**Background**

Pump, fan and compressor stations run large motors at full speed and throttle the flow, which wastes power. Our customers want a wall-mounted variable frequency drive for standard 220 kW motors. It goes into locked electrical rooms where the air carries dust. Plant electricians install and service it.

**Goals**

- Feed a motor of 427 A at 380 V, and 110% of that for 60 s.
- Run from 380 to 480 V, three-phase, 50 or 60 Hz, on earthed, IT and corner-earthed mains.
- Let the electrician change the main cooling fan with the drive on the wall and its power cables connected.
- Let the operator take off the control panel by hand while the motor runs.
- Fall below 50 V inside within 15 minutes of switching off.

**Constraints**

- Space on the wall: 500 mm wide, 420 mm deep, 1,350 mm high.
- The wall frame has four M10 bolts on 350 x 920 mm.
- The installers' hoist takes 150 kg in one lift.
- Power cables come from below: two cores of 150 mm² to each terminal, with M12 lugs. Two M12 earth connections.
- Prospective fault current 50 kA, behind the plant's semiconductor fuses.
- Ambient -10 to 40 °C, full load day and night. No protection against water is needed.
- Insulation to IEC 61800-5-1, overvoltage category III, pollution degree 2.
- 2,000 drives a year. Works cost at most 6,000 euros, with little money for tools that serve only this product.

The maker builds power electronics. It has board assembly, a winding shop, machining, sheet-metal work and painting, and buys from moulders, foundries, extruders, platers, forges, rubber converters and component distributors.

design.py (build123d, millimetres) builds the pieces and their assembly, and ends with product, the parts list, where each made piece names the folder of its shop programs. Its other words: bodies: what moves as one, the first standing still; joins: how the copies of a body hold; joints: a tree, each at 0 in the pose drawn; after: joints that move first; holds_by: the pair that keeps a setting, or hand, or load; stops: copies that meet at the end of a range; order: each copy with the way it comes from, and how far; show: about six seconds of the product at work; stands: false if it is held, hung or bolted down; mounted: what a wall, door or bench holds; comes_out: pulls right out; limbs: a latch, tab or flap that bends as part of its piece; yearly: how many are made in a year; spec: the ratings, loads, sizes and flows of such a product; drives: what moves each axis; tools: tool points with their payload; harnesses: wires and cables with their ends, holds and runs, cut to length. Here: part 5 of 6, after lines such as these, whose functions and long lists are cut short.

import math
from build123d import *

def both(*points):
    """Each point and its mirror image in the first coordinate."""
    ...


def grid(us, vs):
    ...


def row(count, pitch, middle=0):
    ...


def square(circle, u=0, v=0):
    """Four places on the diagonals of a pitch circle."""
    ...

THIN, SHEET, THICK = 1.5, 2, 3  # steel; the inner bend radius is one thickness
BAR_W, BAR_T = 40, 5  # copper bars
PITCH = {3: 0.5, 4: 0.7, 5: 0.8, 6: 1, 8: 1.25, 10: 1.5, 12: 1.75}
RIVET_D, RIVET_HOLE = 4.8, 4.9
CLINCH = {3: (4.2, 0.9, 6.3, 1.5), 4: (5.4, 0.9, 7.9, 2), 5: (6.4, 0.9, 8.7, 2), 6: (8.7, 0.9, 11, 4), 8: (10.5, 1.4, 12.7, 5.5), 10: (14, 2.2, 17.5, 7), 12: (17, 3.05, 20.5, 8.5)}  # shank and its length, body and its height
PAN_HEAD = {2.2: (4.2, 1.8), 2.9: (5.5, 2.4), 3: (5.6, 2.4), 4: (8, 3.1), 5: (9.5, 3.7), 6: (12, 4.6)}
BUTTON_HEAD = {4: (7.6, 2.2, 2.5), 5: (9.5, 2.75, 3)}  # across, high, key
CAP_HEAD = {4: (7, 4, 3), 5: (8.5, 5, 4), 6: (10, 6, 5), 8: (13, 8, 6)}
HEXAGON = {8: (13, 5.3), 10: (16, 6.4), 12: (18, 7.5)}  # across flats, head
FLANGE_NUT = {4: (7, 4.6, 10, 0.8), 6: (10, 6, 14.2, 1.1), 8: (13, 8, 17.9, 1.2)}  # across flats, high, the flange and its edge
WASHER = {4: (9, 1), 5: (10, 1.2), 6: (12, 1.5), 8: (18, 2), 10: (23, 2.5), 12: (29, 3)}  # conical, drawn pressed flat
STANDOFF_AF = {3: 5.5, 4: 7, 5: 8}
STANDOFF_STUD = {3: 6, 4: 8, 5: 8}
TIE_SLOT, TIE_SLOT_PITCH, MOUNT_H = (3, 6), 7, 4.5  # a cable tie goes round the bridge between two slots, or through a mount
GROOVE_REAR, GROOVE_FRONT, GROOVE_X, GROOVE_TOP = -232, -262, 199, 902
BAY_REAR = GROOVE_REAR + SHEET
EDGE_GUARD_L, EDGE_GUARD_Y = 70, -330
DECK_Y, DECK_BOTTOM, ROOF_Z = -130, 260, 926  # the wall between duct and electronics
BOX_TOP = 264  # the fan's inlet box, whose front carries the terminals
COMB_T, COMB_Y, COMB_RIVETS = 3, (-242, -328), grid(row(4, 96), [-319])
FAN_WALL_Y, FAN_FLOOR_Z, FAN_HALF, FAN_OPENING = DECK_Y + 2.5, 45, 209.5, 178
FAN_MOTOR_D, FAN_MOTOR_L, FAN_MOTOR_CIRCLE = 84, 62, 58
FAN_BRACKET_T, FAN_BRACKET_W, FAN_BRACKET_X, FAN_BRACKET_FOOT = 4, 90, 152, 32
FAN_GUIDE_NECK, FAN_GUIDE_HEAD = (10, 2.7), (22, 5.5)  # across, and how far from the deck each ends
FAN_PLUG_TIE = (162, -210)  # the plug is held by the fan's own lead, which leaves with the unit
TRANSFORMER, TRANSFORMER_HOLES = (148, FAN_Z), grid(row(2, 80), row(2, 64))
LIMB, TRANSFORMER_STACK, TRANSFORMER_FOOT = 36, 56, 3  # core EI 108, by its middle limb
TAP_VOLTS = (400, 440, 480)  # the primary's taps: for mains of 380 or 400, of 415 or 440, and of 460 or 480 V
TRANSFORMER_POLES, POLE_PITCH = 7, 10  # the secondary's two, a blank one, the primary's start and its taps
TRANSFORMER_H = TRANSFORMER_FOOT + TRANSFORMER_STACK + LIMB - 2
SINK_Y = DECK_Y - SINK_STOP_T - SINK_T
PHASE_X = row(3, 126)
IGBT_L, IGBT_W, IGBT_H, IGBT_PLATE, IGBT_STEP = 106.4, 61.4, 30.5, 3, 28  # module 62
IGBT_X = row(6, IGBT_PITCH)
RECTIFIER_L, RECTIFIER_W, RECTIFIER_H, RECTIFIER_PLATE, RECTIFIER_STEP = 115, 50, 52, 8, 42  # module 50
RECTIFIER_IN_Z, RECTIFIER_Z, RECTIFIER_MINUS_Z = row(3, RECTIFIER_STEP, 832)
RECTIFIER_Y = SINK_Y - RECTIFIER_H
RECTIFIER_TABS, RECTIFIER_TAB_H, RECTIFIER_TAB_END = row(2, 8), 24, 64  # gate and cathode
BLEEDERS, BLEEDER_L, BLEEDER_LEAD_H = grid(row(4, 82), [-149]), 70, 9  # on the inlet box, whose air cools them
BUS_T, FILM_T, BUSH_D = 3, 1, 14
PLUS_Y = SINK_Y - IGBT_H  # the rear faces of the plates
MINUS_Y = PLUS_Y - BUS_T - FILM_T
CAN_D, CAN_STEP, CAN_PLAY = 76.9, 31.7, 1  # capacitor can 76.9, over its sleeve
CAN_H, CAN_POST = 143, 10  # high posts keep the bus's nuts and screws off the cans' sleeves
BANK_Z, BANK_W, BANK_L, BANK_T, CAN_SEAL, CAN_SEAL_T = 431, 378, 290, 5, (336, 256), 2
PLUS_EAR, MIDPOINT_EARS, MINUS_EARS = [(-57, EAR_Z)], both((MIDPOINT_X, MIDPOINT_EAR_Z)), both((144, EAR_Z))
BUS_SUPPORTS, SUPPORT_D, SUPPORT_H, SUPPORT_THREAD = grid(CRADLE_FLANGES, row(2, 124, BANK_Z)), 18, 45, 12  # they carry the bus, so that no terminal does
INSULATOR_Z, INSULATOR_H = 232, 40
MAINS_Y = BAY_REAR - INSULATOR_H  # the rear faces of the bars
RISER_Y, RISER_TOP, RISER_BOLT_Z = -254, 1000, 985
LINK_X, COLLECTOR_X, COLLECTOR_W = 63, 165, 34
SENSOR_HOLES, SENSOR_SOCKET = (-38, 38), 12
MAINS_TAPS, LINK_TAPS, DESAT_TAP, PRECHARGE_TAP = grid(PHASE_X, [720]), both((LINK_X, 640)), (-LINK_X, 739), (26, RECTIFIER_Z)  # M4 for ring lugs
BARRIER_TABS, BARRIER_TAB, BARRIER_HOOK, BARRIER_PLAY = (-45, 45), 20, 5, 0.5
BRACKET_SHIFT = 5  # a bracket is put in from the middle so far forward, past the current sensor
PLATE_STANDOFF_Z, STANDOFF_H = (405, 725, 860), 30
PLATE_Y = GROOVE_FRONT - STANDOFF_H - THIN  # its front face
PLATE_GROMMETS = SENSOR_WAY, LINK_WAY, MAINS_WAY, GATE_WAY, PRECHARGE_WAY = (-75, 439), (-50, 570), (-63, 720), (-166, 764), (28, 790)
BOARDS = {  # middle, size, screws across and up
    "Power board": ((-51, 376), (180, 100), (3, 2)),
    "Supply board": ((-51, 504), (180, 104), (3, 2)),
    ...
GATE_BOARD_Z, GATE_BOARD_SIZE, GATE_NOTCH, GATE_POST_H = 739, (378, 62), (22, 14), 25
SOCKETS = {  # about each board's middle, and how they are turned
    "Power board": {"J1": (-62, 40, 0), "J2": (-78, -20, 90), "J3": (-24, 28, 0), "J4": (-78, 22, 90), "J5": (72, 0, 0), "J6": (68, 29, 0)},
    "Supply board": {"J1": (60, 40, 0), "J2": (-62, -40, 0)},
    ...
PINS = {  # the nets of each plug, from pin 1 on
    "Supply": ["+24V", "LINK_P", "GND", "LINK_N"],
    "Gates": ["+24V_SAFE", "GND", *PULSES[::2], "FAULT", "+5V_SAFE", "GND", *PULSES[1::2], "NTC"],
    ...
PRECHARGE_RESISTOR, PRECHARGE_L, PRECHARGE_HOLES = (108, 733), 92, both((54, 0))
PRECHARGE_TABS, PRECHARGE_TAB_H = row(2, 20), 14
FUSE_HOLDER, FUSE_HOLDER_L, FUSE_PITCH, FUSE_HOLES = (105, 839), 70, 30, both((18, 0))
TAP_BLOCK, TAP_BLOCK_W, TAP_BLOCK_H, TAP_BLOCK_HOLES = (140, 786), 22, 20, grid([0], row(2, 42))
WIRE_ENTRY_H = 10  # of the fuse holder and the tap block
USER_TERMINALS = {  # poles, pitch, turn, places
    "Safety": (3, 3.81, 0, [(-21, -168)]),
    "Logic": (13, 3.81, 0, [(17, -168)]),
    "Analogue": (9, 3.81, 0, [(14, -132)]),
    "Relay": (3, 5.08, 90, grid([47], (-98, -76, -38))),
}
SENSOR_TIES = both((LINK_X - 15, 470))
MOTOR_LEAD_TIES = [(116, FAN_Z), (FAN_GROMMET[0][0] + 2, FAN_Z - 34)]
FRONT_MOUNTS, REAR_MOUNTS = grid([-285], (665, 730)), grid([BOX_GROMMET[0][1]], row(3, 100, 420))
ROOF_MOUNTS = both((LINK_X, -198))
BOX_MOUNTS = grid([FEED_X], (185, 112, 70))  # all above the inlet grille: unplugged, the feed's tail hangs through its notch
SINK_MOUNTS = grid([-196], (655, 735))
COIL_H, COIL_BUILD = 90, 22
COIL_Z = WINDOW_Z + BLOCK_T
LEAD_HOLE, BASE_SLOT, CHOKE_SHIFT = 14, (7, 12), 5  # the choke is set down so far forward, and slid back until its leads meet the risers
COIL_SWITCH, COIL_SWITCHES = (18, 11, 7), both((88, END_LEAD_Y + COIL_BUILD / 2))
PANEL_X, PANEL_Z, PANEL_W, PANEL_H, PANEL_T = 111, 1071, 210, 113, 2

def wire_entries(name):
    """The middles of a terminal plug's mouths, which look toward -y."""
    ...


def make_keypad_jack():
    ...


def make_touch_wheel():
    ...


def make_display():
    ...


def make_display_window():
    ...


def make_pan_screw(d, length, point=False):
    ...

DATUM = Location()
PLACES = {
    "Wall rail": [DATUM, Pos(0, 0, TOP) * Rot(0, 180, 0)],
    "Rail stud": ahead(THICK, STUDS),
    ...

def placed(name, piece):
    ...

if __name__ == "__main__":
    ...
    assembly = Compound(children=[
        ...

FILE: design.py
        *placed("Touch wheel", make_touch_wheel()),  # Touch wheel
        *placed("Display window", make_display_window()),  # Display window
        *placed("Display", make_display()),  # Display
        *placed("Keypad jack", make_keypad_jack()),  # Keypad jack
        *placed("Keypad screw", make_pan_screw(2.2, 9.5, point=True)),  # Keypad screw
    ])


# ---- The product
def made(folder, material, finish):
    return {"folder": folder, "material": material, "finish": finish}


def bought(name):
    return {"bought": name, "finish": "zinc steel"}


def unit(name, material, finish, grams, *threads):
    return {"bought": name, "material": material, "finish": finish, "grams": grams, **({"threads": list(threads)} if threads else {})}


def male(d, length):
    return {"male": True, "d": d, "pitch": PITCH[d], "from": [0, 0, 0], "to": [0, 0, -length]}


def tapped(d, points, start, end):
    return [{"male": False, "d": d, "pitch": PITCH[d], "from": [u, v, start], "to": [u, v, end]} for u, v in points]


def steel_grams(*rounds):
    return round(sum(0.00785 * math.pi / 4 * d * d * length for d, length in rounds), 1)


def washer_screw(d, length):
    head, sizes = ("socket cap screw", CAP_HEAD[d]) if d <= 6 else ("hexagon bolt", HEXAGON[d])
    return unit(f"{head} M{d} x {length} with captive conical washer, class 8.8, DIN 6900-5", "steel, class 8.8", "zinc steel", steel_grams((d, length), sizes[:2], WASHER[d]), male(d, length - WASHER[d][1]))


def patch_screw(kind, d, length, head):
    return unit(f"{kind} screw M{d} x {length} with a locking patch, DIN 267-28", "steel, class 8.8", "zinc steel", steel_grams((d, length), head[d][:2]), male(d, length))


def flange_nut(d, grams):
    return unit(f"serrated flange nut M{d}, class 8", "steel, class 8", "zinc steel", grams, *tapped(d, [(0, 0)], 0, FLANGE_NUT[d][1]))


def press_nut(d):
    _, depth, body, high = CLINCH[d]
    return unit(f"self-clinching nut M{d}", "steel", "zinc steel", steel_grams((body, high), (d, -high)), *tapped(d, [(0, 0)], high, -depth))


def rivet(grip):
    length = 2 * math.ceil(grip / 2) + 4
    return {**unit(f"blind rivet {RIVET_D} x {length}, steel, dome head, ISO 15979", "mild steel", "zinc steel", 2), "set": True}

def standoff(d, length, grams):
    name = f"male-female hexagon standoff M{d} x {length} + {STANDOFF_STUD[d]}, {STANDOFF_AF[d]} across flats, brass"
    return unit(name, "brass", "brass", grams, male(d, STANDOFF_STUD[d]), *tapped(d, [(0, 0)], length, length - 2 * d))


def grommet(name, grams):
    return {**unit(name, "rubber", "black rubber", grams), "flexible": True}


def terminal_block(name, kind, grams_a_pole):
    poles, pitch, _, _ = USER_TERMINALS[name]
    return unit(f"pluggable terminal block, {kind}, {poles} poles at {pitch}", "PA6 V0 with tinned contacts", "#2e8d4a plastic", round(poles * grams_a_pole, 1))


ZINC_SHEET = ("galvanised steel DX51D", "zinc steel")
GREY_SHEET = ("steel DC01", "#b4b4b4 paint")
GREY_ZINC_SHEET = (ZINC_SHEET[0], GREY_SHEET[1])
DARK_SHEET = ("steel DC01", "#363c48 paint")
COPPER = ("copper ETP", "tin")
GLASS_MAT = ("GPO-3 laminate", "#9c2f24 plastic")
CORE_STEEL = ("electrical steel M400-50A", "dark grey paint")
RUBBER = ("rubber EPDM", "black rubber")
FOAM = ("foam", "black foam")  # closed-cell EPDM, good for 120 C
BOARD = ("FR4", "green plastic")
MAIN_FAN = "backward-curved radial fan 250 with electronically commutated external-rotor motor, overload cut-out, 200-277 V 50/60 Hz 250 W, 2900 rpm, 860 m3/h at 490 Pa"
BAY_FAN = "axial fan with brushless motor, 80 x 80 x 32, 24 V 6 W, 5000 rpm, 80 m3/h free, 110 Pa shut"
FAN_SUPPLY = "fan transformer, primary 0-400-440-480 V, secondary 250 V, 345 VA, EI 108"
IGBT = "IGBT half-bridge module 62 mm with gate tabs, 1200 V 400 A, loses 550 W"
RECTIFIER = "thyristor-diode module 50 mm, 1600 V 330 A, loses 370 W"
CAPACITOR = "electrolytic capacitor 5600 uF 450 V, 76.9 x 143, sleeved, with unlike posts, length over them within 0.35"

PIECES = {
    "Back plate": made("back_plate", *ZINC_SHEET),
    "Left side": made("left_side", *GREY_ZINC_SHEET),
    "Right side": made("right_side", *GREY_ZINC_SHEET),
    "Left front side": made("left_front_side", *GREY_ZINC_SHEET),
    "Right front side": made("right_front_side", *GREY_ZINC_SHEET),
    "Left hanger": made("left_hanger", *ZINC_SHEET),
    "Right hanger": made("right_hanger", *ZINC_SHEET),
    "Left foot": made("left_foot", *ZINC_SHEET),
    "Right foot": made("right_foot", *ZINC_SHEET),
    "Wall rail": made("wall_rail", *ZINC_SHEET),
    "Left baffle": made("left_baffle", *ZINC_SHEET),
    "Right baffle": made("right_baffle", *ZINC_SHEET),
    "Deck": made("deck", *ZINC_SHEET),
    "Terminal plate": made("terminal_plate", *ZINC_SHEET),
    "Top plate": made("top_plate", *ZINC_SHEET),
    "Left wire duct": made("left_wire_duct", *ZINC_SHEET),
    "Right wire duct": made("right_wire_duct", *ZINC_SHEET),
    "Wire duct rivet": rivet(SHEET + 2 * THIN),
    "Edge guard": unit(f"self-adhesive edge protector for 1.5 mm sheet, {EDGE_GUARD_L} long", "PVC", "black plastic", 2.8),
    "Cable plate": made("cable_plate", *ZINC_SHEET),
    "Cable comb": made("cable_comb", *GLASS_MAT),
    "Comb rivet": rivet(SHEET + COMB_T),
    "Corner seal": made("corner_seal", *FOAM),
    "Rail stud": bought("STUD M6x18"),
    "Rail nut": flange_nut(6, 3.8),
    "Side stud": bought("STUD M6x12"),
    "Side stud nut": flange_nut(6, 3.8),
    "Bond stud": bought("STUD M6x12"),
    "Bond stud nut": flange_nut(6, 3.8),
    "Back rivet": rivet(2 * SHEET),
    "Side rivet": rivet(2 * SHEET),
    "Baffle rivet": rivet(2 * SHEET),
    "Hanger rivet": rivet(SHEET + THICK),
    "Groove rivet": rivet(SHEET + THIN),
    "Side nut": bought("CLINCH M6"),
    "Deck nut": bought("CLINCH M6"),
    "Roof nut": bought("CLINCH M4"),
    "Cover nut": bought("CLINCH M6"),
    "Top plate nut": bought("CLINCH M4"),
    "Cable plate nut": bought("CLINCH M5"),
    "Top side screw": bought("ISO7380 M4x8"),
    "Top rear screw": bought("ISO7045 M4x8"),
    "Cable plate screw": bought("ISO7045 M5x8"),
    "Box grommet": grommet("rubber grommet for a 20 mm hole, 20 x 15, 2 mm panel", 2),
    "Top grommet": grommet("rubber grommet for a 20 mm hole, 20 x 15, 1.5 mm panel", 2),
    "Tie mount": unit("cable tie mount 19 x 19, acrylic adhesive, 105 C", "PA6", "white plastic", 0.8),
    "Middle cover": made("middle_cover", *DARK_SHEET),
    "Lower cover": made("lower_cover", *DARK_SHEET),
    "Lamp window": made("lamp_window", "PC", "#8a8a8c plastic"),
    "Lamp lens": unit("panel light pipe 5 x 14, smoked red", "PC", "#3a0c0c plastic", 0.4),
    "Lens retainer": unit("push-on retaining clip for a 5 mm light pipe", "PA6 V0", "black plastic", 0.2),
    "Hood": made("hood", *GREY_SHEET),
    "Grille": made("grille", "structural steel S355", GREY_SHEET[1]),  # its webs bear a hand that leans on them
    "Hood front": made("hood_front", "PC V0", "#2b3039 plastic"),
    "Pane bush": unit("split compression limiter for M6, 8.5 x 7 x 3", "spring steel", "zinc steel", 0.4),
    "Hood back": made("hood_back", *ZINC_SHEET),
    "Choke frame": made("choke_frame", *ZINC_SHEET),
    "Choke panel": made("choke_panel", *GLASS_MAT),
    "Bay flue": made("bay_flue", *ZINC_SHEET),
    "Flue rivet": rivet(2 * THIN),
    "Cover screw": bought("ISO7045 M6x12"),
    "Grille screw": bought("ISO7380 M5x10"),
    "Grille nut": bought("CLINCH M5"),
    "Hood nut": bought("CLINCH M6"),
    "Hood screw": bought("ISO7380 M4x8"),
    "Hood back screw": bought("ISO7380 M4x8"),
    "Choke frame screw": bought("ISO7380 M4x8"),
    "Panel rivet": rivet(PANEL_T + THIN),
    "Frame grommet": grommet("rubber grommet for a 20 mm hole, 20 x 15, 1.5 mm panel", 2),
    "Choke base": made("choke_base", *ZINC_SHEET),
    "Yoke": made("yoke", *CORE_STEEL),
    "Core leg": made("core_leg", *CORE_STEEL),
    "Gap shim": made("gap_shim", *GLASS_MAT),
    "Yoke clamp": made("yoke_clamp", *ZINC_SHEET),
    "Coil former": made("coil_former", "insulation winding", "#d9c98f plastic"),
    "Coil": made("coil", "copper winding", "copper"),
    "Coil block": made("coil_block", *GLASS_MAT),
    "Coil switch": unit("bimetal thermal switch, opens at 155 C, in an insulating cap, with leads", "PPS with a bimetal disc", "white plastic", 3),
    "Left start lead": made("left_start_lead", *COPPER),
    "Right start lead": made("right_start_lead", *COPPER),
    "Left end lead": made("left_end_lead", *COPPER),
    "Right end lead": made("right_end_lead", *COPPER),
    "Choke apron": made("choke_apron", *GLASS_MAT),
    "Apron screw": bought("ISO7380 M4x8"),
    "Yoke bolt": bought("ISO4762 M8x140"),
    "Yoke nut": flange_nut(8, 7.9),
    "Tie bolt": bought("ISO4762 M8x180"),
    "Tie sleeve": made("tie_sleeve", "stainless steel 304", "stainless steel"),
    "Tie nut": press_nut(8),
    "Base side nut": bought("CLINCH M4"),
    "Base rear nut": bought("CLINCH M4"),
    "Base front nut": bought("CLINCH M4"),
    "Choke base screw": washer_screw(6, 14),
    "Riser bolt": washer_screw(10, 20),
    "Riser nut": press_nut(10),
    "Fan plate": made("fan_plate", *ZINC_SHEET),
    "Fan tray": made("fan_tray", *ZINC_SHEET),
    "Fan bracket": made("fan_bracket", *ZINC_SHEET),
    "Inlet grille": made("inlet_grille", *ZINC_SHEET),
    "Fan motor": unit(MAIN_FAN, "aluminium with iron and copper", "aluminium", 2000, *tapped(4, square(FAN_MOTOR_CIRCLE), 0, 8)),
    "Fan impeller": unit(MAIN_FAN, "PA6-GF30 on a steel rotor", "black plastic", 1300),
    "Inlet ring": unit("inlet ring for a 250 impeller", "galvanised steel", "zinc steel", 170),
    "Fan motor screw": patch_screw("button head", 4, 10, BUTTON_HEAD),
    "Inlet ring screw": washer_screw(4, 8),
    "Inlet ring nut": bought("CLINCH M4"),
    "Fan bracket rivet": rivet(SHEET + FAN_BRACKET_T),
    "Fan stay rivet": rivet(THIN + FAN_BRACKET_T),
    "Fan guide": made("fan_guide", "free-cutting steel 11SMnPb30", "zinc steel"),
    "Fan guide rivet": rivet(SHEET + FAN_GUIDE_HEAD[1]),
    "Inlet grille rivet": rivet(SHEET + THIN),
    "Fan tray rivet": rivet(SHEET + THIN),
    "Fan earth stud": bought("STUD M4x12"),
    "Fan earth nut": flange_nut(4, 1.5),
    "Fan grommet": grommet("rubber grommet for a 20 mm hole, 20 x 15, 2 mm panel", 2),
    "Inlet grommet": grommet("rubber grommet for a 20 mm hole, 20 x 15, 1.5 mm panel", 2),
    "Fan unit screw": washer_screw(5, 10),
    "Fan unit nut": bought("CLINCH M5"),
    "Transformer core": unit(FAN_SUPPLY, "electrical steel", "blackened steel", 3500, *tapped(5, TRANSFORMER_HOLES, 0, 10)),
    "Transformer winding": unit(FAN_SUPPLY, "copper in a PA6 bobbin", "#d9c98f plastic", 1150),
    "Transformer screw": patch_screw("pan head", 5, 10, PAN_HEAD),
    "Bay fan frame": unit(BAY_FAN, "pbt, glass-filled", "black plastic", 50),
    "Bay fan rotor": unit(BAY_FAN, "pbt, glass-filled, on a steel ring magnet", "dark grey plastic", 60),
    "Bay fan screw": unit("self-tapping fan screw 5 x 12, pan head, cross recess", "steel", "zinc steel", 3, {**male(5, 12), "pitch": -1.6}),
    "Heat sink": made("heat_sink", "aluminium 6063-T6", "aluminium"),
    "Sink gasket": made("sink_gasket", *FOAM),
    "Sink stop": made("sink_stop", *ZINC_SHEET),
    "Fin seal": made("fin_seal", *FOAM),
    "Sink screw": washer_screw(6, 30),
    "IGBT plate": unit(IGBT, "nickel-plated copper", "nickel", 171),
    "IGBT case": unit(IGBT, "PBT-GF30 V0 filled with gel", "light grey plastic", 150, *tapped(6, grid(row(3, IGBT_STEP), [0]), IGBT_H - 1, IGBT_H - 11)),
    "IGBT terminals": unit(IGBT, "nickel-plated copper", "nickel", 6),
    "IGBT screw": washer_screw(6, 16),
    "Rectifier plate": unit(RECTIFIER, "nickel-plated copper", "nickel", 400),
    "Rectifier case": unit(RECTIFIER, "PBT-GF30 V0 with pressure contacts", "black plastic", 380, *tapped(8, grid(row(3, RECTIFIER_STEP), [0]), RECTIFIER_H - 3, RECTIFIER_H - 16)),
    "Rectifier terminals": unit(RECTIFIER, "nickel-plated copper", "nickel", 38),
    "Rectifier screw": washer_screw(6, 20),
    "Rectifier bolt": washer_screw(8, 20),
    "Thermistor": unit("NTC thermistor 10 kohm in a ring lug M3, with leads", "tinned copper and epoxy", "tin", 1.6),
    "Thermistor screw": bought("ISO7045 M3x8"),
    "Bleed resistor": unit("wirewound resistor 10 kohm, cased, 50 x 29 x 16, loses 12 W", "ceramic in aluminium", "#c9a23c paint", 35),
    "Bleed resistor screw": bought("ISO7045 M3x8"),
    "Bleed resistor nut": bought("CLINCH M3"),
    "Gate standoff": standoff(3, GATE_POST_H, 5.6),
    "Gate board": made("gate_board", *BOARD),
    "Gate receptacle": unit("spring clip receptacle for a 2.8 x 0.5 tab, bottom entry, board mount", "tinned phosphor bronze", "tin", 0.2),
    "Gate board screw": bought("ISO7045 M3x6"),
    "Can cradle": made("can_cradle", *ZINC_SHEET),
    "Can plate": made("can_plate", *GLASS_MAT),
    "Can seal": made("can_seal", *RUBBER),
    "Can seat": made("can_seat", *GLASS_MAT),
    "Key plate": made("key_plate", *GLASS_MAT),
    "Capacitor can": unit(CAPACITOR, "aluminium filled with foil and electrolyte", "#1d2a55 plastic", 788, male(12, 16)),
    "Capacitor lid": unit(CAPACITOR, "bakelite", "black plastic", 25),
    "Capacitor terminals": unit(CAPACITOR, "tinned brass", "tin", 17.6, *tapped(6, both((CAN_STEP / 2, 0)), CAN_H + CAN_POST, CAN_H)),
    "Can nut": unit("nylon cap nut M12 with insulating collar, for capacitor studs", "PA6", "white plastic", 5, *tapped(12, [(0, 0)], -1.2, 16)),
    "Cradle rivet": rivet(BANK_T + THIN),
    "Bank screw": washer_screw(6, 16),
    "Bus support": unit("standoff insulator 18 x 45, M6 at both ends, 1000 V", "BMC with brass inserts", "red plastic", 25,
                        *tapped(6, [(0, 0)], SUPPORT_H, SUPPORT_H - SUPPORT_THREAD), *tapped(6, [(0, 0)], 0, SUPPORT_THREAD)),
    "Support foot screw": washer_screw(6, 16),
    "Support head screw": washer_screw(6, 20),
    "Plus plate": made("plus_plate", *COPPER),
    "Minus plate": made("minus_plate", *COPPER),
    "Midpoint plate": made("midpoint_plate", *COPPER),
    "Bus bush": made("bus_bush", *COPPER),
    "Bus insulation": made("bus_insulation", "polyester film", "white plastic"),
    "Bus nut": press_nut(10),
    "Bus bolt": washer_screw(10, 20),
    "Ear nut": bought("CLINCH M4"),
    "Ear screw": washer_screw(4, 10),
    "Short can screw": washer_screw(6, 12),
    "Long can screw": washer_screw(6, 16),
    "Snubber": unit("film snubber capacitor 1 uF 1250 V, tabs at 28", "polypropylene film in resin", "#e0c030 plastic", 55),
    "Snubber screw": washer_screw(6, 18),
    "Phase post": made("phase_post", *COPPER),
    "Phase link": made("phase_link", *COPPER),
    "Phase post screw": washer_screw(6, 55),
    "Phase nut": press_nut(10),
    "Phase bolt": washer_screw(10, 20),
    "Mains bar L1": made("mains_bar_l1", *COPPER),
    "Mains bar L2": made("mains_bar_l2", *COPPER),
    "Mains bar L3": made("mains_bar_l3", *COPPER),
    "Motor bar U": made("motor_bar_u", *COPPER),
    "Motor bar V": made("motor_bar_v", *COPPER),
    "Motor bar W": made("motor_bar_w", *COPPER),
    "Plus DC bar": made("plus_dc_bar", *COPPER),
    "Minus DC bar": made("minus_dc_bar", *COPPER),
    "Plus link bar": made("plus_link_bar", *COPPER),
    "Minus link bar": made("minus_link_bar", *COPPER),
    "Plus collector": made("plus_collector", *COPPER),
    "Minus collector": made("minus_collector", *COPPER),
    "Current sensor": unit("Hall current sensor 600 A, 15 V, window 41 x 11", "PBT V0 with iron core", "blue plastic", 300, *tapped(4, grid(SENSOR_HOLES, [0]), 0, 10)),
    "Sensor screw": bought("ISO7045 M4x16"),
    "Bar beam": made("bar_beam", *GLASS_MAT),
    "Clamp strip": made("clamp_strip", *GLASS_MAT),
    "Bar brace": made("bar_brace", *GLASS_MAT),
    "Brace screw": washer_screw(6, 14),
    "Riser plate": made("riser_plate", *GLASS_MAT),
    "Barrier": made("barrier", *GLASS_MAT),
    "Beam screw": bought("ISO7045 M5x16"),
    "Strip screw": bought("ISO7045 M4x20"),
    "Riser plate screw": bought("ISO7045 M4x8"),
    "Insulator": unit("busbar insulator 40 high M8", "BMC with brass inserts", "red plastic", 79.2, *tapped(8, [(0, 0)], INSULATOR_H, INSULATOR_H - 14), *tapped(8, [(0, 0)], 0, 14)),
    "Insulator foot bolt": washer_screw(8, 16),
    "Insulator head bolt": washer_screw(8, 20),
    "Lug bolt": washer_screw(12, 35),
    "Nut bar": made("nut_bar", "structural steel S355", "zinc steel"),
    "Nut bar screw": bought("ISO7045 M4x16"),
    "Tap screw": washer_screw(4, 8),
    "Earth bar": made("earth_bar", *COPPER),
    "Earth bolt": washer_screw(12, 25),
    "Earth nut": press_nut(12),
    "Earth bar screw": washer_screw(6, 14),
    "Earth bar nut": bought("CLINCH M6"),
    "Terminal guard": made("terminal_guard", "PC V0", "clear"),
    "Guard pillar": made("guard_pillar", "PA6 V0", "white plastic"),
    "Pillar screw": bought("ISO7045 M4x10"),
    "Guard standoff": standoff(4, STANDOFF_H, 10.8),
    "Guard screw": bought("ISO7045 M4x8"),
    "Lower guard screw": bought("ISO7045 M4x10"),
    "Plate bracket": made("plate_bracket", *ZINC_SHEET),
    "Bracket nut": bought("CLINCH M5"),
    "Bracket screw": bought("ISO7045 M5x8"),
    "Plate standoff": standoff(5, STANDOFF_H, 13.9),
    "Board plate": made("board_plate", *ZINC_SHEET),
    "Board plate screw": bought("ISO7045 M5x10"),
    "Board plate nut": bought("CLINCH M4"),
    "Plate grommet": grommet("rubber grommet for a 30 mm hole, 30 x 25, 1.5 mm panel", 3),
    "Board post": bought("STANDOFF M4x10"),
    "Power board": made("power_board", *BOARD),
    "Supply board": made("supply_board", *BOARD),
    "Control board": made("control_board", *BOARD),
    "Filter board": made("filter_board", *BOARD),
    "Precharge board": made("precharge_board", *BOARD),
    "Board screw": bought("ISO7045 M4x8"),
    "Charge lamp": unit("red LED 5 mm 2 V 2 mA on a 44 mm spacer", "PA6 and epoxy", "#3a0c0c plastic", 2),
    "Precharge resistor": unit("self-limiting PTC charging resistor, 20 ohm cold, 850 V, 80 J/K, switches at 150 C, cased, 122 x 40 x 30, with tabs 6.3", "ceramic in aluminium", "aluminium", 330),
    "Fuse holder": unit("fuse holder 2 pole with two time-lag fuses 10 x 38, 1.6 A 600 V", "PA6 V0", "light grey plastic", 90),
    "Tap block": unit("feed-through terminal block with fixing flanges, finger-safe, 3 poles at 10, 2.5 mm2, 800 V", "PA6 V0 with brass clamps", "light grey plastic", 25),
    "Holder screw": bought("ISO7045 M4x8"),
    "Safety header": terminal_block("Safety", "upright header", 0.3),
    "Safety plug": terminal_block("Safety", "plug with screw clamps", 0.8),
    "Logic header": terminal_block("Logic", "upright header", 0.3),
    "Logic plug": terminal_block("Logic", "plug with screw clamps", 0.8),
    "Analogue header": terminal_block("Analogue", "upright header", 0.3),
    "Analogue plug": terminal_block("Analogue", "plug with screw clamps", 0.8),
    "Relay header": terminal_block("Relay", "upright header", 0.5),
    "Relay plug": terminal_block("Relay", "plug with screw clamps", 2),
    "Control housing": made("control_housing", "PC-ABS V0", "#41454f plastic"),
    "Housing screw": bought("ISO7045 M4x16"),
    "Option blank": made("option_blank", "PC-ABS V0", "#6f7074 plastic"),
    "Control bracket": made("control_bracket", *ZINC_SHEET),
    "Control bracket screw": bought("ISO7045 M4x8"),
    "Surround": made("surround", "PC-ABS V0", "#0c9a3c plastic"),
    "Status plate": made("status_plate", "PC", "#1c2430 plastic"),
    "Light guide": made("light_guide", "PC", "#dcdedc plastic"),
    "Keypad plug": unit("RJ45 panel plug on a lead", "PC with gilded contacts", "black plastic", 6),
    "Surround screw": bought("TAPPING 2.9x9.5"),
    "Keypad front": made("keypad_front", "PC-ABS V0", "#41454f plastic"),
    "Keypad back": made("keypad_back", "PC-ABS V0", "#128a3c plastic"),
    "Keypad board": made("keypad_board", *BOARD),
    "Key mat": made("key_mat", "silicone", "black rubber"),
    "Stop key": made("key_cap", "PC-ABS V0", "#e02828 plastic"),
    "Run key": made("key_cap", "PC-ABS V0", "#2fc82f plastic"),
    "Touch wheel": made("touch_wheel", "PC-ABS V0", "#18181a plastic"),
    "Display window": made("display_window", "PC", "clear"),
    "Display": unit("graphic LCD 240 x 160 with backlight, 3.3 V 0.2 W, 66 x 48", "glass", "#62615e plastic", 22),
    "Keypad jack": unit("RJ45 upright board jack", "PBT with gilded contacts", "black plastic", 3),
    "Keypad screw": bought("TAPPING 2.2x9.5"),
}


def copies(*names):
    """All copies of each piece named; a copy's or a group's name stands for itself."""
    return [copy for name in names for copy in ([f"{name}-{k + 1}" for k in range(len(PLACES.get(name, [DATUM])))] if name in PIECES else [name])]


def share(name, k, of):
    """The k-th of so many equal runs of a piece's copies."""
    count = len(copies(name)) // of
    return copies(name)[k * count:(k + 1) * count]


FORE, AFT, UP, DOWN, LEFT, RIGHT = [0, -1, 0], [0, 1, 0], [0, 0, 1], [0, 0, -1], [-1, 0, 0], [1, 0, 0]


def put(way, travel, *names):
    return {"put": copies(*names), "from": way, "travel": travel}


def route(names, *moves):
    return {"put": copies(*names), "path": list(moves)}


def each(way, travel, *names):
    return [put(way, travel, name) for name in names]


def units(way, travel, *names):
    """One step for each bought unit that consists of these pieces."""
    return [put(way, travel, *parts) for parts in zip(*map(copies, names))]


def sideways(name):
    return [put(way, 40, *share(name, k, 2)) for k, way in enumerate((LEFT, RIGHT))]


def group(name, first, *steps):
    return {"group": name, "steps": [{"put": copies(first)}, *steps]}


def joined(how, host, *names):
    return [[copy, copies(host)[0], how] for copy in copies(*names)]


BRACKETS = len(PLACES["Plate bracket"])
BRACKET_NUTS = [(f"Bracket nut-{k}", f"Bracket nut-{BRACKETS + 2 * k - 1}", f"Bracket nut-{BRACKETS + 2 * k}") for k in range(1, BRACKETS + 1)]
MINUS_BUSHES, PLUS_BUSHES = copies("Bus bush")[:-len(IGBT_X)], copies("Bus bush")[-len(IGBT_X):]
HANDS = ((1, "Left"), (2, "Right"))
RISERS = list(zip(("Plus collector", "Plus link bar", "Minus link bar", "Minus collector"), copies("Riser nut")))
TERMINALS = ("Mains bar L1", "Mains bar L2", "Mains bar L3", "Plus DC bar", "Minus DC bar", "Motor bar U", "Motor bar V", "Motor bar W")
EAR_PLATES = copies("Plus plate", "Midpoint plate", "Minus plate", "Minus plate")
MOUNT_HOSTS = [f"{host}-1" for host, places in (("Right front side", FRONT_MOUNTS), ("Right side", REAR_MOUNTS + SINK_MOUNTS), ("Deck", ROOF_MOUNTS), ("Terminal plate", BOX_MOUNTS)) for _ in places]


def mounts(host):
    return [mount for mount, on in zip(copies("Tie mount"), MOUNT_HOSTS) if on == f"{host}-1"]


JOINS = [
    *[join for k, hand in HANDS for join in (
        *joined("press", f"Wall rail-{k}", *share("Rail stud", k - 1, 2)),
        *joined("press", f"{hand} side", *share("Side nut", k - 1, 2), *share("Side stud", k - 1, 2), *share("Bond stud", k - 1, 2)),
        *joined("press", f"{hand} front side", *share("Cover nut", k - 1, 2)),
        *joined("press", f"{hand} foot", *share("Fan unit nut", k - 1, 2)),
        *joined("glue", f"{hand} side", f"Corner seal-{k}"),  # self-adhesive
        *joined("glue", f"{hand} wire duct", f"Edge guard-{k}"),  # self-adhesive
        *joined("weld", f"Coil-{k}", f"{hand} start lead", f"{hand} end lead"),  # the foil's ends are cold-welded to the leads under a press
        *joined("glue", f"Coil former-{k}", f"Coil-{k}"),  # varnish
        *joined("glue", f"Coil-{k}", f"Coil switch-{k}", *share("Coil block", k - 1, 2)),  # varnish
        *joined("glue", f"Core leg-{k}", f"Gap shim-{k}", f"Gap shim-{k + 2}"),  # epoxy, which takes up the stacks' tolerance
        *joined("glue", f"Yoke-{k}", *share("Gap shim", k - 1, 2)),  # epoxy
    )],
    *joined("glue", "Back plate", "Fin seal"),  # self-adhesive
    *joined("glue", "Deck", "Sink gasket"),  # self-adhesive
    *joined("glue", "Can plate", "Can seal"),  # self-adhesive
    *joined("press", "Deck", "Deck nut", "Roof nut"),
    *joined("press", "Terminal plate", "Earth bar nut", "Bleed resistor nut", "Fan earth stud"),
    *joined("press", "Earth bar", "Earth nut"),
    *joined("press", "Cable plate", "Cable plate nut"),
    *joined("clamp", "Lamp lens", "Lens retainer"),
    *joined("press", "Top plate", "Top plate nut"),
    *joined("press", "Fan plate", "Inlet ring nut"),
    *joined("press", "Hood", "Hood nut"),
    *joined("press", "Hood front", "Pane bush"),
    *joined("press", "Hood back", *share("Grille nut", 0, 2)),
    *joined("press", "Choke frame", *share("Grille nut", 1, 2)),
    *joined("press", "Choke base", "Tie nut", "Base side nut", "Base rear nut", "Base front nut"),
    *joined("press", "Plus plate", *share("Bus nut", 0, 2)),
    *joined("press", "Minus plate", *share("Bus nut", 1, 2)),
    *joined("solder", "Plus plate", *PLUS_BUSHES),
    *joined("solder", "Minus plate", *MINUS_BUSHES),
    *joined("glue", "Bus insulation", "Plus plate", "Minus plate", "Midpoint plate"),  # an adhesive film, hot-pressed
    *[[nut, f"{bar}-1", "press"] for bar, nut in RISERS],
    *[[nut, link, "press"] for nut, link in zip(copies("Phase nut"), copies("Phase link"))],
    *[[nut, bracket, "press"] for nuts, bracket in zip(BRACKET_NUTS, copies("Plate bracket")) for nut in nuts],
    *joined("press", "Board plate", "Board plate nut", "Board post"),
    *joined("solder", "Supply board", "Charge lamp"),
    *joined("solder", "Gate board", "Gate receptacle"),
    *[join for k, tabs in enumerate(copies("IGBT terminals")) for join in joined("clamp", tabs, *share("Gate receptacle", k, len(IGBT_X)))],
    *joined("solder", "Control board", *(f"{name} header" for name in USER_TERMINALS)),
    *[[plug, header, "snap"] for name in USER_TERMINALS for plug, header in zip(copies(f"{name} plug"), copies(f"{name} header"))],
    *joined("snap", "Control housing", "Option blank"),
    *[[nut, plate, "press"] for nut, plate in zip(copies("Ear nut"), EAR_PLATES)],
    *[[mount, host, "glue"] for mount, host in zip(copies("Tie mount"), MOUNT_HOSTS)],
    *joined("solder", "Keypad board", "Keypad jack"),
    *joined("glue", "Keypad board", "Display"),  # adhesive tape, as are the next three
    *joined("glue", "Keypad front", "Display window", "Touch wheel"),
    *joined("glue", "Surround", "Status plate"),
    *joined("glue", "Lower cover", "Lamp window"),
]

CHASSIS_ORDER = [
    *[step for (k, hand), outside, inside in zip(HANDS, (LEFT, RIGHT), (RIGHT, LEFT)) for step in (
        group(f"side {k}", f"{hand} side", put(DOWN, 10, *share("Side nut", k - 1, 2)), put(outside, 20, *share("Side stud", k - 1, 2), *share("Bond stud", k - 1, 2)),
              route([f"{hand} hanger"], [0, 0, -10], [80 * inside[0], 0, 0]), put(inside, 80, f"{hand} baffle"),
              put(outside, 20, *share("Hanger rivet", k - 1, 2), *share("Baffle rivet", k - 1, 2))),
        group(f"front side {k}", f"{hand} front side", put(AFT, 10, *share("Cover nut", k - 1, 2))),
        group(f"foot {k}", f"{hand} foot", put(UP, 10, *share("Fan unit nut", k - 1, 2))),
        group(f"rail {k}", f"Wall rail-{k}", put(AFT, 25, *share("Rail stud", k - 1, 2))),
    )],
    group("deck", "Deck", put(AFT, 10, "Deck nut", "Roof nut", "Fan guide"), put(FORE, 20, "Fan guide rivet"), put(DOWN, 10, *mounts("Deck"))),
    group("earth bar", "Earth bar", put(AFT, 15, "Earth nut")),
    group("terminal plate", "Terminal plate",
          put(AFT, 15, "Earth bar nut"), put(FORE, 20, "Fan earth stud"), put(AFT, 20, "Fan earth nut", *mounts("Terminal plate")),
          put(DOWN, 10, "Bleed resistor nut"), *each(UP, 25, "Box grommet", "Bleed resistor", "Bleed resistor screw"),
          put(FORE, 30, "Insulator", "Guard pillar"), put(AFT, 120, "Insulator foot bolt", "Pillar screw"),
          *each(FORE, 40, "@earth bar", "Earth bar screw", "Earth bolt")),
    {"group": "transformer", "steps": [{"put": copies("Transformer core", "Transformer winding")}]},  # it gets its wires on the bench
    {"put": ["Back plate-1"]}, put(FORE, 30, "Fin seal"),
    put(LEFT, 80, "@side 1"), put(RIGHT, 440, "@deck"), route(["@terminal plate"], [15, 0, 0], [0, 0, -280]), put(RIGHT, 80, "@side 2"), put(AFT, 30, "Back rivet"),
    *[route(share("Side stud nut", k, 2), [inward, 0, 0], [0, -140, 0]) for k, inward in enumerate((40, -40))],
    put(AFT, 30, "@rail 2"), route(share("Rail nut", 1, 2), [0, -100, 0], [0, 0, 100]),
    *[route(share("Bond stud nut", k, 2), [inward, 0, 0], [0, 0, -240]) for k, inward in enumerate((20, -20))], *sideways("Side rivet"),
    route(["@transformer"], [0, 8, 0], [-6, 0, 0], [0, 30, 0], [0, 0, -240]), put(FORE, 120, "Transformer screw"),
    *each(DOWN, 100, "@foot 1", "@foot 2"), put(AFT, 30, "@rail 1"), route(share("Rail nut", 0, 2), [0, -100, 0], [0, 0, -100]),
    put(FORE, 50, "Corner seal"),
    *each(FORE, 80, "@front side 1", "@front side 2"), *sideways("Groove rivet"),
    *[route([f"{hand} wire duct"], [inward, 0, 0], [0, -150, 0]) for (_, hand), inward in zip(HANDS, (6.5, -6.5))], *sideways("Wire duct rivet"),
    *[route([f"Edge guard-{k}"], [0, 0, 10], [inward, 0, 0], [0, -150, 0]) for k, inward in ((1, 20), (2, -20))],
    put(LEFT, 40, *mounts("Right front side"), *mounts("Right side")),
]
POWER_ORDER = [
    group("bank", "Can cradle", put(FORE, 110, "Can seat"), *each(FORE, 30, "Can plate", "Cradle rivet", "Can seal", "Bus support"), put(AFT, 120, "Support foot screw"),
          *units(FORE, 180, "Capacitor can", "Capacitor lid", "Capacitor terminals"), put(FORE, 30, "Key plate"), put(AFT, 30, "Can nut")),
    group("plus plate", "Plus plate", put(FORE, 10, *PLUS_BUSHES), put(AFT, 15, *share("Bus nut", 0, 2), "Ear nut-1")),
    *[group(f"midpoint {k}", f"Midpoint plate-{k}", put(AFT, 15, f"Ear nut-{k + 1}")) for k, _ in HANDS],
    group("bus", "Minus plate", put(AFT, 10, *MINUS_BUSHES), put(AFT, 15, *share("Bus nut", 1, 2), *copies("Ear nut")[-2:]),
          *each(AFT, 20, "Bus insulation", "@midpoint 1", "@midpoint 2", "@plus plate")),
    *[group(f"phase link {k}", f"Phase link-{k}", put(AFT, 15, f"Phase nut-{k}")) for k in (1, 2, 3)],
    *[group(bar.lower(), bar, *each(AFT, 25, f"Nut bar-{k}", f"Nut bar screw-{k}")) for k, bar in enumerate(TERMINALS, 1)],
    *[group(f"phase {k}", f"@{bar.lower()}", put(UP, 140, f"Current sensor-{k}")) for k, bar in enumerate(TERMINALS[-3:], 1)],
    group("mains bars", "@mains bar l2", put(AFT, 20, "Bar brace"), *each(FORE, 100, "@mains bar l1", "@mains bar l3", "Brace screw")),
    group("gate board", "Gate board", put(FORE, 10, "Gate receptacle")),
    *[group(f"bracket {k}", f"Plate bracket-{k}", put(AFT, 10, nuts[0]), put(RIGHT if 2 * k <= BRACKETS else LEFT, 10, *nuts[1:])) for k, nuts in enumerate(BRACKET_NUTS, 1)],
    *[group(bar.lower(), bar, put(AFT, 15, nut)) for bar, nut in RISERS],
    *each(FORE, 380, "Sink gasket", "Sink stop", "Heat sink", "Sink screw", "@bank", "Bank screw"),
    *units(FORE, 240, "IGBT plate", "IGBT case", "IGBT terminals"), put(FORE, 240, "IGBT screw"),
    *units(FORE, 240, "Rectifier plate", "Rectifier case", "Rectifier terminals"),
    *each(FORE, 240, "Rectifier screw", "Thermistor", "Thermistor screw", "Gate standoff", "@gate board", "Gate board screw"),
    *each(FORE, 220, "@bus", "Support head screw", "Short can screw", "Long can screw", "Ear screw", "Snubber", "Snubber screw"),
    *each(FORE, 220, "Phase post", "@phase link 1", "@phase link 2", "@phase link 3", "Phase post screw"),
    *each(FORE, 200, "@plus collector", "@minus collector"), put(FORE, 200, *copies("Rectifier bolt")[:6]),
    *each(FORE, 200, "@plus link bar", "@minus link bar", "@plus dc bar", "@minus dc bar"),
    *each(FORE, 210, "Bus bolt", "@phase 1", "@phase 2", "@phase 3", "Phase bolt"),
    *[route([f"@bracket {k}"], [0, -BRACKET_SHIFT, 0], [10 if 2 * k <= BRACKETS else -10, 0, 0], [0, -150, 0]) for k in range(1, BRACKETS + 1)], *sideways("Bracket screw"),
    *each(FORE, 180, "Bar beam", "Beam screw", "Sensor screw", "@mains bars"), put(FORE, 200, *copies("Rectifier bolt")[6:]),
    *each(FORE, 140, "Insulator head bolt", "Clamp strip", "Strip screw", "Lug bolt"), put(FORE, 180, "Tap screw"),
]
CONTROL_ORDER = [
    group("supply board", "Supply board", put(FORE, 10, "Charge lamp")),
    group("control board", "Control board", put(FORE, 30, *(f"{name} header" for name in USER_TERMINALS))),
    group("surround", "Surround", put(FORE, 10, "Status plate"), *each(AFT, 70, "Light guide", "Keypad plug", "Control bracket", "Surround screw")),
    group("boards", "Board plate", put(AFT, 15, "Board plate nut", "Board post"),
          *each(FORE, 80, "Plate grommet", "@supply board", "Power board", "@control board", "Filter board", "Precharge board", "Board screw"),
          *each(FORE, 80, "Control housing", "Housing screw", "Option blank", *(f"{name} plug" for name in USER_TERMINALS)),
          *each(FORE, 90, "Precharge resistor", "Fuse holder", "Tap block", "Holder screw", "@surround", "Control bracket screw", "Guard standoff")),
    group("top plate", "Top plate", put(RIGHT, 10, "Top plate nut-1"), put(LEFT, 10, "Top plate nut-2"), put(DOWN, 10, *copies("Top plate nut")[2:]),
          *units(DOWN, 60, "Bay fan frame", "Bay fan rotor"), put(UP, 30, "Bay fan screw", "Top grommet")),
    group("cable plate", "Cable plate", *each(UP, 15, "Cable plate nut", "Cable comb", "Comb rivet")),
    group("fan", "Fan bracket", *units(FORE, 130, "Fan motor", "Fan impeller"), put(AFT, 20, "Fan motor screw")),
    group("fan unit", "Fan plate", put(FORE, 10, "Inlet ring nut"), put(AFT, 130, "Fan tray"), put(DOWN, 20, "Fan tray rivet"), *each(FORE, 30, "Inlet grille", "Inlet grille rivet", "Fan grommet"),
          *each(AFT, 130, "Inlet ring", "Inlet ring screw", "@fan"), put(FORE, 30, "Fan bracket rivet"), put(DOWN, 20, "Fan stay rivet", "Inlet grommet")),
    *each(FORE, 130, "Plate standoff", "@boards", "Board plate screw"),
    put(UP, 140, "@top plate"), *sideways("Top side screw"), put(FORE, 150, "Top rear screw"), route(["Riser plate"], [0, 0, 6], [0, -140, 0]), put(UP, 90, "Riser plate screw"),
    put(FORE, 150, "@cable plate"), put(DOWN, 40, "Cable plate screw"),
    put(DOWN, 300, "@fan unit"), put(DOWN, 70, "Fan unit screw"),
]
CHOKE_ORDER = [
    *[step for k, hand in HANDS for step in (
        group(f"yoke {k}", f"Yoke-{k}", put(FORE, 20, f"Yoke clamp-{2 * k - 1}"), put(AFT, 20, f"Yoke clamp-{2 * k}"),
              put(FORE, 150, *share("Yoke bolt", k - 1, 2)), put(AFT, 20, *share("Yoke nut", k - 1, 2))),
        group(f"leg {k}", f"Core leg-{k}", put(DOWN, 10, f"Gap shim-{k}"), put(UP, 10, f"Gap shim-{k + 2}")),
        group(f"coil {k}", f"Coil-{k}", put(DOWN, 110, f"{hand} start lead"), put((LEFT, RIGHT)[k - 1], 120, f"{hand} end lead"), put(UP, 110, f"Coil former-{k}"),
              put(DOWN, 70, *share("Coil block", 2 * k - 2, 4)), put(UP, 20, *share("Coil block", 2 * k - 1, 4), f"Coil switch-{k}")),
    )],
    group("hood back", "Hood back", put(DOWN, 10, *share("Grille nut", 0, 2))),
    group("choke", "Choke base", put(DOWN, 15, "Tie nut"), put(RIGHT, 10, *share("Base side nut", 0, 2)), put(LEFT, 10, *share("Base side nut", 1, 2)),
          put(FORE, 10, "Base rear nut"), put(AFT, 10, "Base front nut"), *each(FORE, 20, "Choke apron", "Apron screw"),
          *each(UP, 200, "@yoke 1", "@leg 1", "@leg 2", "@coil 1", "@coil 2", "Tie sleeve", "@yoke 2", "Tie bolt"), put(AFT, 40, "@hood back"), put(AFT, 20, "Hood back screw")),
    group("choke frame", "Choke frame", put(DOWN, 10, *share("Grille nut", 1, 2)), *each(FORE, 20, "Choke panel", "Panel rivet", "Frame grommet"), put(AFT, 60, "Bay flue"), put(FORE, 20, "Flue rivet")),
    group("hood", "Hood", put(AFT, 10, "Hood nut")),
    route(["@choke"], [0, -CHOKE_SHIFT, 0], [0, 0, 250]), put(FORE, 40, "Riser bolt"), put(UP, 250, "Choke base screw"),
    put(UP, 250, "@choke frame"), put(FORE, 40, "Choke frame screw"),
    put(UP, 290, "@hood"), *sideways("Hood screw"), *each(UP, 20, "Grille", "Grille screw"),
]
COVER_ORDER = [
    group("hood front", "Hood front", put(FORE, 10, "Pane bush")),
    group("lower cover", "Lower cover", *each(FORE, 20, "Lamp window", "Lamp lens"), put(AFT, 20, "Lens retainer")),
    group("keypad board", "Keypad board", put(AFT, 20, "Keypad jack"), put(FORE, 20, "Display")),
    group("keypad", "Keypad front", put(FORE, 10, "Display window", "Touch wheel"), *each(AFT, 40, "Stop key", "Run key", "Key mat", "@keypad board", "Keypad back", "Keypad screw")),
    route(["Barrier"], [0, 0, BARRIER_HOOK], [0, -150, 0]), *each(FORE, 150, "Terminal guard", "Guard screw", "Lower guard screw"),
    route(["@hood front"], [0, 0, -4], [0, -30, 0]), put(FORE, 30, *share("Cover screw", 0, 3)),
    put(FORE, 40, "Middle cover"), put(FORE, 30, *share("Cover screw", 1, 3)),
    put(FORE, 40, "@lower cover"), put(FORE, 30, *share("Cover screw", 2, 3)),
    put(FORE, 40, "@keypad"),
]


# ---- Wiring
BARS_IN, BOARDS_IN = "Tap screw-1", "Board plate screw-1"  # what lies behind the board plate is connected before it, and plugged after it
TRANSFORMER_IN = "Transformer screw-1"
LOOP_Y, BEHIND_Y = -342, -283.5  # wires cross over the boards, and between their plate and the mains bars
PHASE_COLOURS = ("brown", "black", "grey")
NET_COLOURS = {"GND": "black", "+24V": "red", "+24V_SAFE": "red", "+15V": "red", "+5V": "orange", "+5V_SAFE": "orange", "-15V": "blue"}


def at_depth(y, point):
    return [point[0], y, point[1]]


def plug(board, ref, **more):
    return {"board": f"{board}-1", "ref": ref, **more}


def over(board, ref, y=LOOP_Y):
    (x, z), (u, v, _) = BOARDS[board][0] if board in BOARDS else (0, GATE_BOARD_Z), SOCKETS[board][ref]
    return [x + u, y, z + v]


def terminal(on, by, at, out, **more):
    return {"on": copies(on)[0], "by": by, "at": at, "out": out, **more}


def ring(on, y, point, out, axis=FORE, **more):
    return terminal(on, "ring M4", at_depth(y, point), out, row=axis, **more)


def first_poles(name):
    """Ferrules in poles 1 and 2 of one of the user's terminal plugs."""
    first, second = (Plane(PLACES[f"{name} plug"][0]).from_local_coords(mouth) for mouth in wire_entries(name)[:2])
    return terminal(f"{name} plug", "ferrule", list((first + second) / 2), DOWN, row=RIGHT, pitch=USER_TERMINALS[name][1])


def tie(on, at, along=UP, **more):
    return {"tie": copies(on)[0], "at": at, "along": along, **more}


def mount_ties(d, *chosen, **more):
    """A tie on each of these mounts, round a bundle of that diameter."""
    places = dict(zip(copies("Tie mount"), PLACES["Tie mount"]))
    seats = [(mount, Plane(places[mount]).offset(MOUNT_H + d / 2)) for mount in chosen]
    return {f"t{k}": tie(mount, list(seat.origin), list(seat.x_dir), **more) for k, (mount, seat) in enumerate(seats, 1)}


def plate_ties(d, points):
    return {f"t{k}": tie("Board plate", at_depth(PLATE_Y - d / 2, point)) for k, point in enumerate(points, 1)}


def dressed(*via, **more):
    return {"via": list(via), "dressed": True, **more}


def pin_to_pin(kind, a, b, size, amps):
    return [[net, f"{a}.{k}", f"{b}.{k}", f"{size} {NET_COLOURS.get(net, 'white')}", amps if net in NET_COLOURS else 0.02] for k, net in enumerate(PINS[kind], 1)]


def harness(name, after, ends, runs, wires, holds=None):
    return {"name": name, "after": after, "ends": ends, "holds": holds or {}, "runs": runs, "wires": wires}


def bleed_wire(name, plate, y, ear, out, length, *tips):
    """From an ear of the bus to one resistor's lead, and on to its neighbour's. Tips: the resistor's number and side."""
    z, row_y = BOX_TOP + BLEEDER_LEAD_H, BLEEDERS[0][1]
    xs = [BLEEDERS[k - 1][0] + side * (BLEEDER_L / 2 - 2) for k, side in tips]
    ends = {"ear": ring(plate, y - BUS_T, ear, out), **{f"r{k}": terminal(f"Bleed resistor-{k}", "solder", [x, row_y - 1, z], FORE) for (k, _), x in zip(tips, xs)}}
    names, corner = list(ends), [ear[0] + 28 * out[0], y - BUS_T - 2, z + 6]
    runs = [dressed("ear", length, corner, [corner[0], row_y - 23, z + 4], [xs[0], row_y - 23, z], names[1]),
            *[dressed(names[1], 36, *[[x, row_y - 16, z] for x in xs], last) for last in names[2:]]]
    return harness(f"{name} bleed wire", "Ear screw-1", ends, runs, [[name.upper().replace(" ", "_"), f"{a}.1", f"{b}.1", "0.75 mm2 silicone 1000 V white", 0.07] for a, b in zip(names, names[1:])])


FUSE_Y = PLATE_Y - WIRE_ENTRY_H
FUSE_IN = [FUSE_HOLDER[0] - FUSE_HOLDER_L / 2, FUSE_Y, FUSE_HOLDER[1]]
LOWER_FUSE, UPPER_FUSE = ([FUSE_HOLDER[0] + FUSE_HOLDER_L / 2, FUSE_Y, z] for z in row(2, FUSE_PITCH, FUSE_HOLDER[1]))
TAP_IN, TAPS_OUT = [TAP_BLOCK[0] - TAP_BLOCK_W / 2, FUSE_Y, TAP_BLOCK[1] - POLE_PITCH], [TAP_BLOCK[0] + TAP_BLOCK_W / 2, FUSE_Y, TAP_BLOCK[1]]  # the lowest pole is that for 480 V
POLE_X = row(TRANSFORMER_POLES, POLE_PITCH, TRANSFORMER[0])
SECONDARY, PRIMARY = ([sum(poles) / len(poles), BAY_REAR + SHEET + TRANSFORMER_H - 6, TRANSFORMER[1] + LIMB + 2] for poles in (POLE_X[:2], POLE_X[3:]))
RESISTOR_IN, RESISTOR_OUT = ([PRECHARGE_RESISTOR[0] - PRECHARGE_L / 2, PLATE_Y - PRECHARGE_TAB_H, PRECHARGE_RESISTOR[1] + v] for v in PRECHARGE_TABS)
TAB_Y, TAB_Z, UNDER_ROOF = SINK_Y - RECTIFIER_TAB_H, RECTIFIER_Z + RECTIFIER_L / 2, ROOF_Z - 9
SENSOR_Y, SENSOR_LANE = GROOVE_FRONT + SENSOR_SOCKET, SENSOR_TIES[0][1]
FAN_PLUG = [120, FAN_PLUG_TIE[1], 36]  # under the inlet grille, where a hand reaches it and the impeller can't

LEAD_TIE, PLUG_TIE = ([x, y, FAN_FLOOR_Z - 3] for x, y in ((192, -186), FAN_PLUG_TIE))
LEAD_LANE = MOTOR_LEAD_TIES[1][0]
SWITCH_Z = COIL_Z + COIL_H + COIL_SWITCH[2] / 2

POWER_HARNESSES = [
    harness("Mains tap", BARS_IN,
            {"filter": plug("Filter board", "J1", after=BOARDS_IN, fitted_in_place=True, keyed="coding profile in pole 1"),
             **{f"l{k}": ring(f"Mains bar L{k}", MAINS_Y - BAR_T, tap, out) for k, (tap, out) in enumerate(zip(MAINS_TAPS, (RIGHT, LEFT, LEFT)), 1)}},
            [dressed("filter", 104, over("Filter board", "J1", LOOP_Y - 8), at_depth(LOOP_Y - 8, MAINS_WAY), "fork", cover="sleeve"),
             dressed("fork", 69, [-68, -279, 720], "l1"), dressed("fork", 69, [-58, -279, 722], "l2"),
             dressed("fork", 202, at_depth(-282, MAINS_WAY), [-25, BEHIND_Y, 703], [60, BEHIND_Y, 704], [95, -278, 720], "l3")],
            [[f"L{k}", f"l{k}.1", f"filter.{2 * k - 1}", f"2.5 mm2 600 V {colour}", 1.2] for k, colour in enumerate(PHASE_COLOURS, 1)],
            {"fork": {"at": at_depth(PLATE_Y - 8, MAINS_WAY), "along": AFT}}),
    harness("Filter link", "Board screw-1", {"filter": plug("Filter board", "J2"), "precharge": plug("Precharge board", "J1")},
            [dressed("filter", 90, over("Filter board", "J2", LOOP_Y - 8), over("Precharge board", "J1", LOOP_Y - 8), "precharge")],
            [[f"L{k}F", f"filter.{k}", f"precharge.{k}", f"1.5 mm2 600 V {colour}", 1] for k, colour in enumerate(PHASE_COLOURS, 1)]),
    # Feed and return carry 34 A that fades within a second, and then next to nothing: their lasting current is listed
    harness("Precharge feed", "Holder screw-1", {"resistor": terminal("Precharge resistor", "spade 6.3", RESISTOR_IN, LEFT, row=UP), "board": plug("Precharge board", "J2")},
            [dressed("resistor", 59, "board")], [["PRECHARGE", "board.1", "resistor.1", "1.5 mm2 silicone 1000 V white", 0.1]]),
    harness("Precharge return", BARS_IN,  # its insulated, latching receptacle comes through the grommet
            {"resistor": terminal("Precharge resistor", "spade 6.3", RESISTOR_OUT, LEFT, row=UP, after=BOARDS_IN), "bar": ring("Plus collector", RECTIFIER_Y - BAR_T, PRECHARGE_TAP, DOWN)},
            [dressed("resistor", 187, [34, *RESISTOR_OUT[1:]], [30, PLATE_Y - 26, 768], at_depth(PLATE_Y - 22, PRECHARGE_WAY), at_depth(-275, PRECHARGE_WAY), [32, -214, 796], "bar")],
            [["RECT+", "resistor.1", "bar.1", "1.5 mm2 silicone 1000 V white", 0.1]]),
    harness("Link tap", BARS_IN,
            {"supply": plug("Supply board", "J1", after=BOARDS_IN, fitted_in_place=True),
             **{pole.lower(): ring(f"{pole} link bar", RISER_Y - BAR_T, tap, DOWN) for pole, tap in zip(("Plus", "Minus"), LINK_TAPS)}},
            [dressed("supply", 122, over("Supply board", "J1", LOOP_Y - 6), at_depth(LOOP_Y - 6, LINK_WAY), "fork", cover="sleeve"),
             dressed("fork", 85, [-52, -276, 573], [-LINK_X, -263, 610], "plus"),
             dressed("fork", 172, [-48, -282, 570], [45, BEHIND_Y, 575], [LINK_X, -264, 608], "minus")],
            [["DC+", "plus.1", "supply.1", "1.5 mm2 1000 V red", 0.15], ["DC-", "minus.1", "supply.3", "1.5 mm2 1000 V blue", 0.15]],
            {"fork": {"at": at_depth(PLATE_Y - 8, LINK_WAY), "along": AFT}}),
    harness("Desaturation lead", BARS_IN, {"bar": ring("Plus link bar", RISER_Y - BAR_T, DESAT_TAP, LEFT), "gate": plug("Gate board", "J3")},
            [dressed("bar", 114, [-96, -261, 739], [-96, -222, 730], over("Gate board", "J3", -222), "gate", cover="sleeve")], [["DC+", "bar.1", "gate.1", "0.75 mm2 1000 V red", 0.01]]),
    harness("Thyristor gates", BARS_IN,
            {"board": plug("Precharge board", "J4", after=BOARDS_IN),
             **{f"g{k}": terminal(f"Rectifier case-{k}", "spade 2.8", [x, TAB_Y, TAB_Z], UP, row=RIGHT, pitch=2 * RECTIFIER_TABS[1]) for k, x in enumerate(PHASE_X, 1)}},
            [dressed("board", 162, over("Precharge board", "J4"), [-20, LOOP_Y, 900], [-10, -280, 905], "fork", cover="sleeve"),
             dressed("fork", 95, [-14, -198, UNDER_ROOF], "t1", 84, [PHASE_X[0] + 30, -198, UNDER_ROOF], [PHASE_X[0], TAB_Y, UNDER_ROOF + 2], "g1", cover="twisted"),
             dressed("fork", 86, [0, -205, UNDER_ROOF], [0, TAB_Y, UNDER_ROOF + 2], "g2", cover="twisted"),
             dressed("fork", 97, [0, -222, 908], [35, -198, UNDER_ROOF], "t2", 84, [PHASE_X[2] - 30, -198, UNDER_ROOF], [PHASE_X[2], TAB_Y, UNDER_ROOF + 2], "g3", cover="twisted")],
            [wire for k in (1, 2, 3) for wire in ([f"GATE{k}", f"board.{2 * k - 1}", f"g{k}.1", "AWG22 600 V yellow", 0.15], ["RECT+", f"board.{2 * k}", f"g{k}.2", "AWG22 600 V red", 0.15])],
            {"fork": {"at": [-10, -245, 906], "along": AFT}, **mount_ties(4.7, *mounts("Deck"))}),
    bleed_wire("Plus", "Plus plate", PLUS_Y, PLUS_EAR[0], DOWN, 100, (2, 1), (3, -1)),
    bleed_wire("Left midpoint", "Midpoint plate-1", PLUS_Y, MIDPOINT_EARS[0], LEFT, 67, (1, 1), (2, -1)),
    bleed_wire("Right midpoint", "Midpoint plate-2", PLUS_Y, MIDPOINT_EARS[1], RIGHT, 67, (4, -1), (3, 1)),
    bleed_wire("Left minus", "Minus plate", MINUS_Y, MINUS_EARS[0], DOWN, 68, (1, -1)),
    bleed_wire("Right minus", "Minus plate", MINUS_Y, MINUS_EARS[1], DOWN, 68, (4, 1)),
]
FAN_HARNESSES = [
    harness("Fan fuse feed", "Holder screw-1", {"board": plug("Precharge board", "J3"), "fuses": terminal("Fuse holder", "ferrule", FUSE_IN, LEFT, row=UP, pitch=FUSE_PITCH)},
            [dressed("board", 105, over("Precharge board", "J3"), [20, LOOP_Y, FUSE_HOLDER[1]], [32, FUSE_Y, FUSE_HOLDER[1]], "fuses")],
            [["FAN_L2", "board.1", "fuses.1", "1.5 mm2 600 V black", 1], ["FAN_L1", "board.2", "fuses.2", "1.5 mm2 600 V brown", 1]]),
    harness("Tap link", "Holder screw-1", {"fuse": terminal("Fuse holder", "ferrule", LOWER_FUSE, RIGHT), "tap": terminal("Tap block", "ferrule", TAP_IN, LEFT)},  # delivered on 480 V, where no mains can harm the fan
            [dressed("fuse", 142, [162, FUSE_Y, LOWER_FUSE[2]], [162, PLATE_Y - 32, 806], [105, PLATE_Y - 32, 800], [105, FUSE_Y, TAP_IN[2]], "tap")],
            [[f"FUSED_L2>TAP_{TAP_VOLTS[-1]}", "fuse.1", "tap.1", "0.75 mm2 600 V black", 1]]),
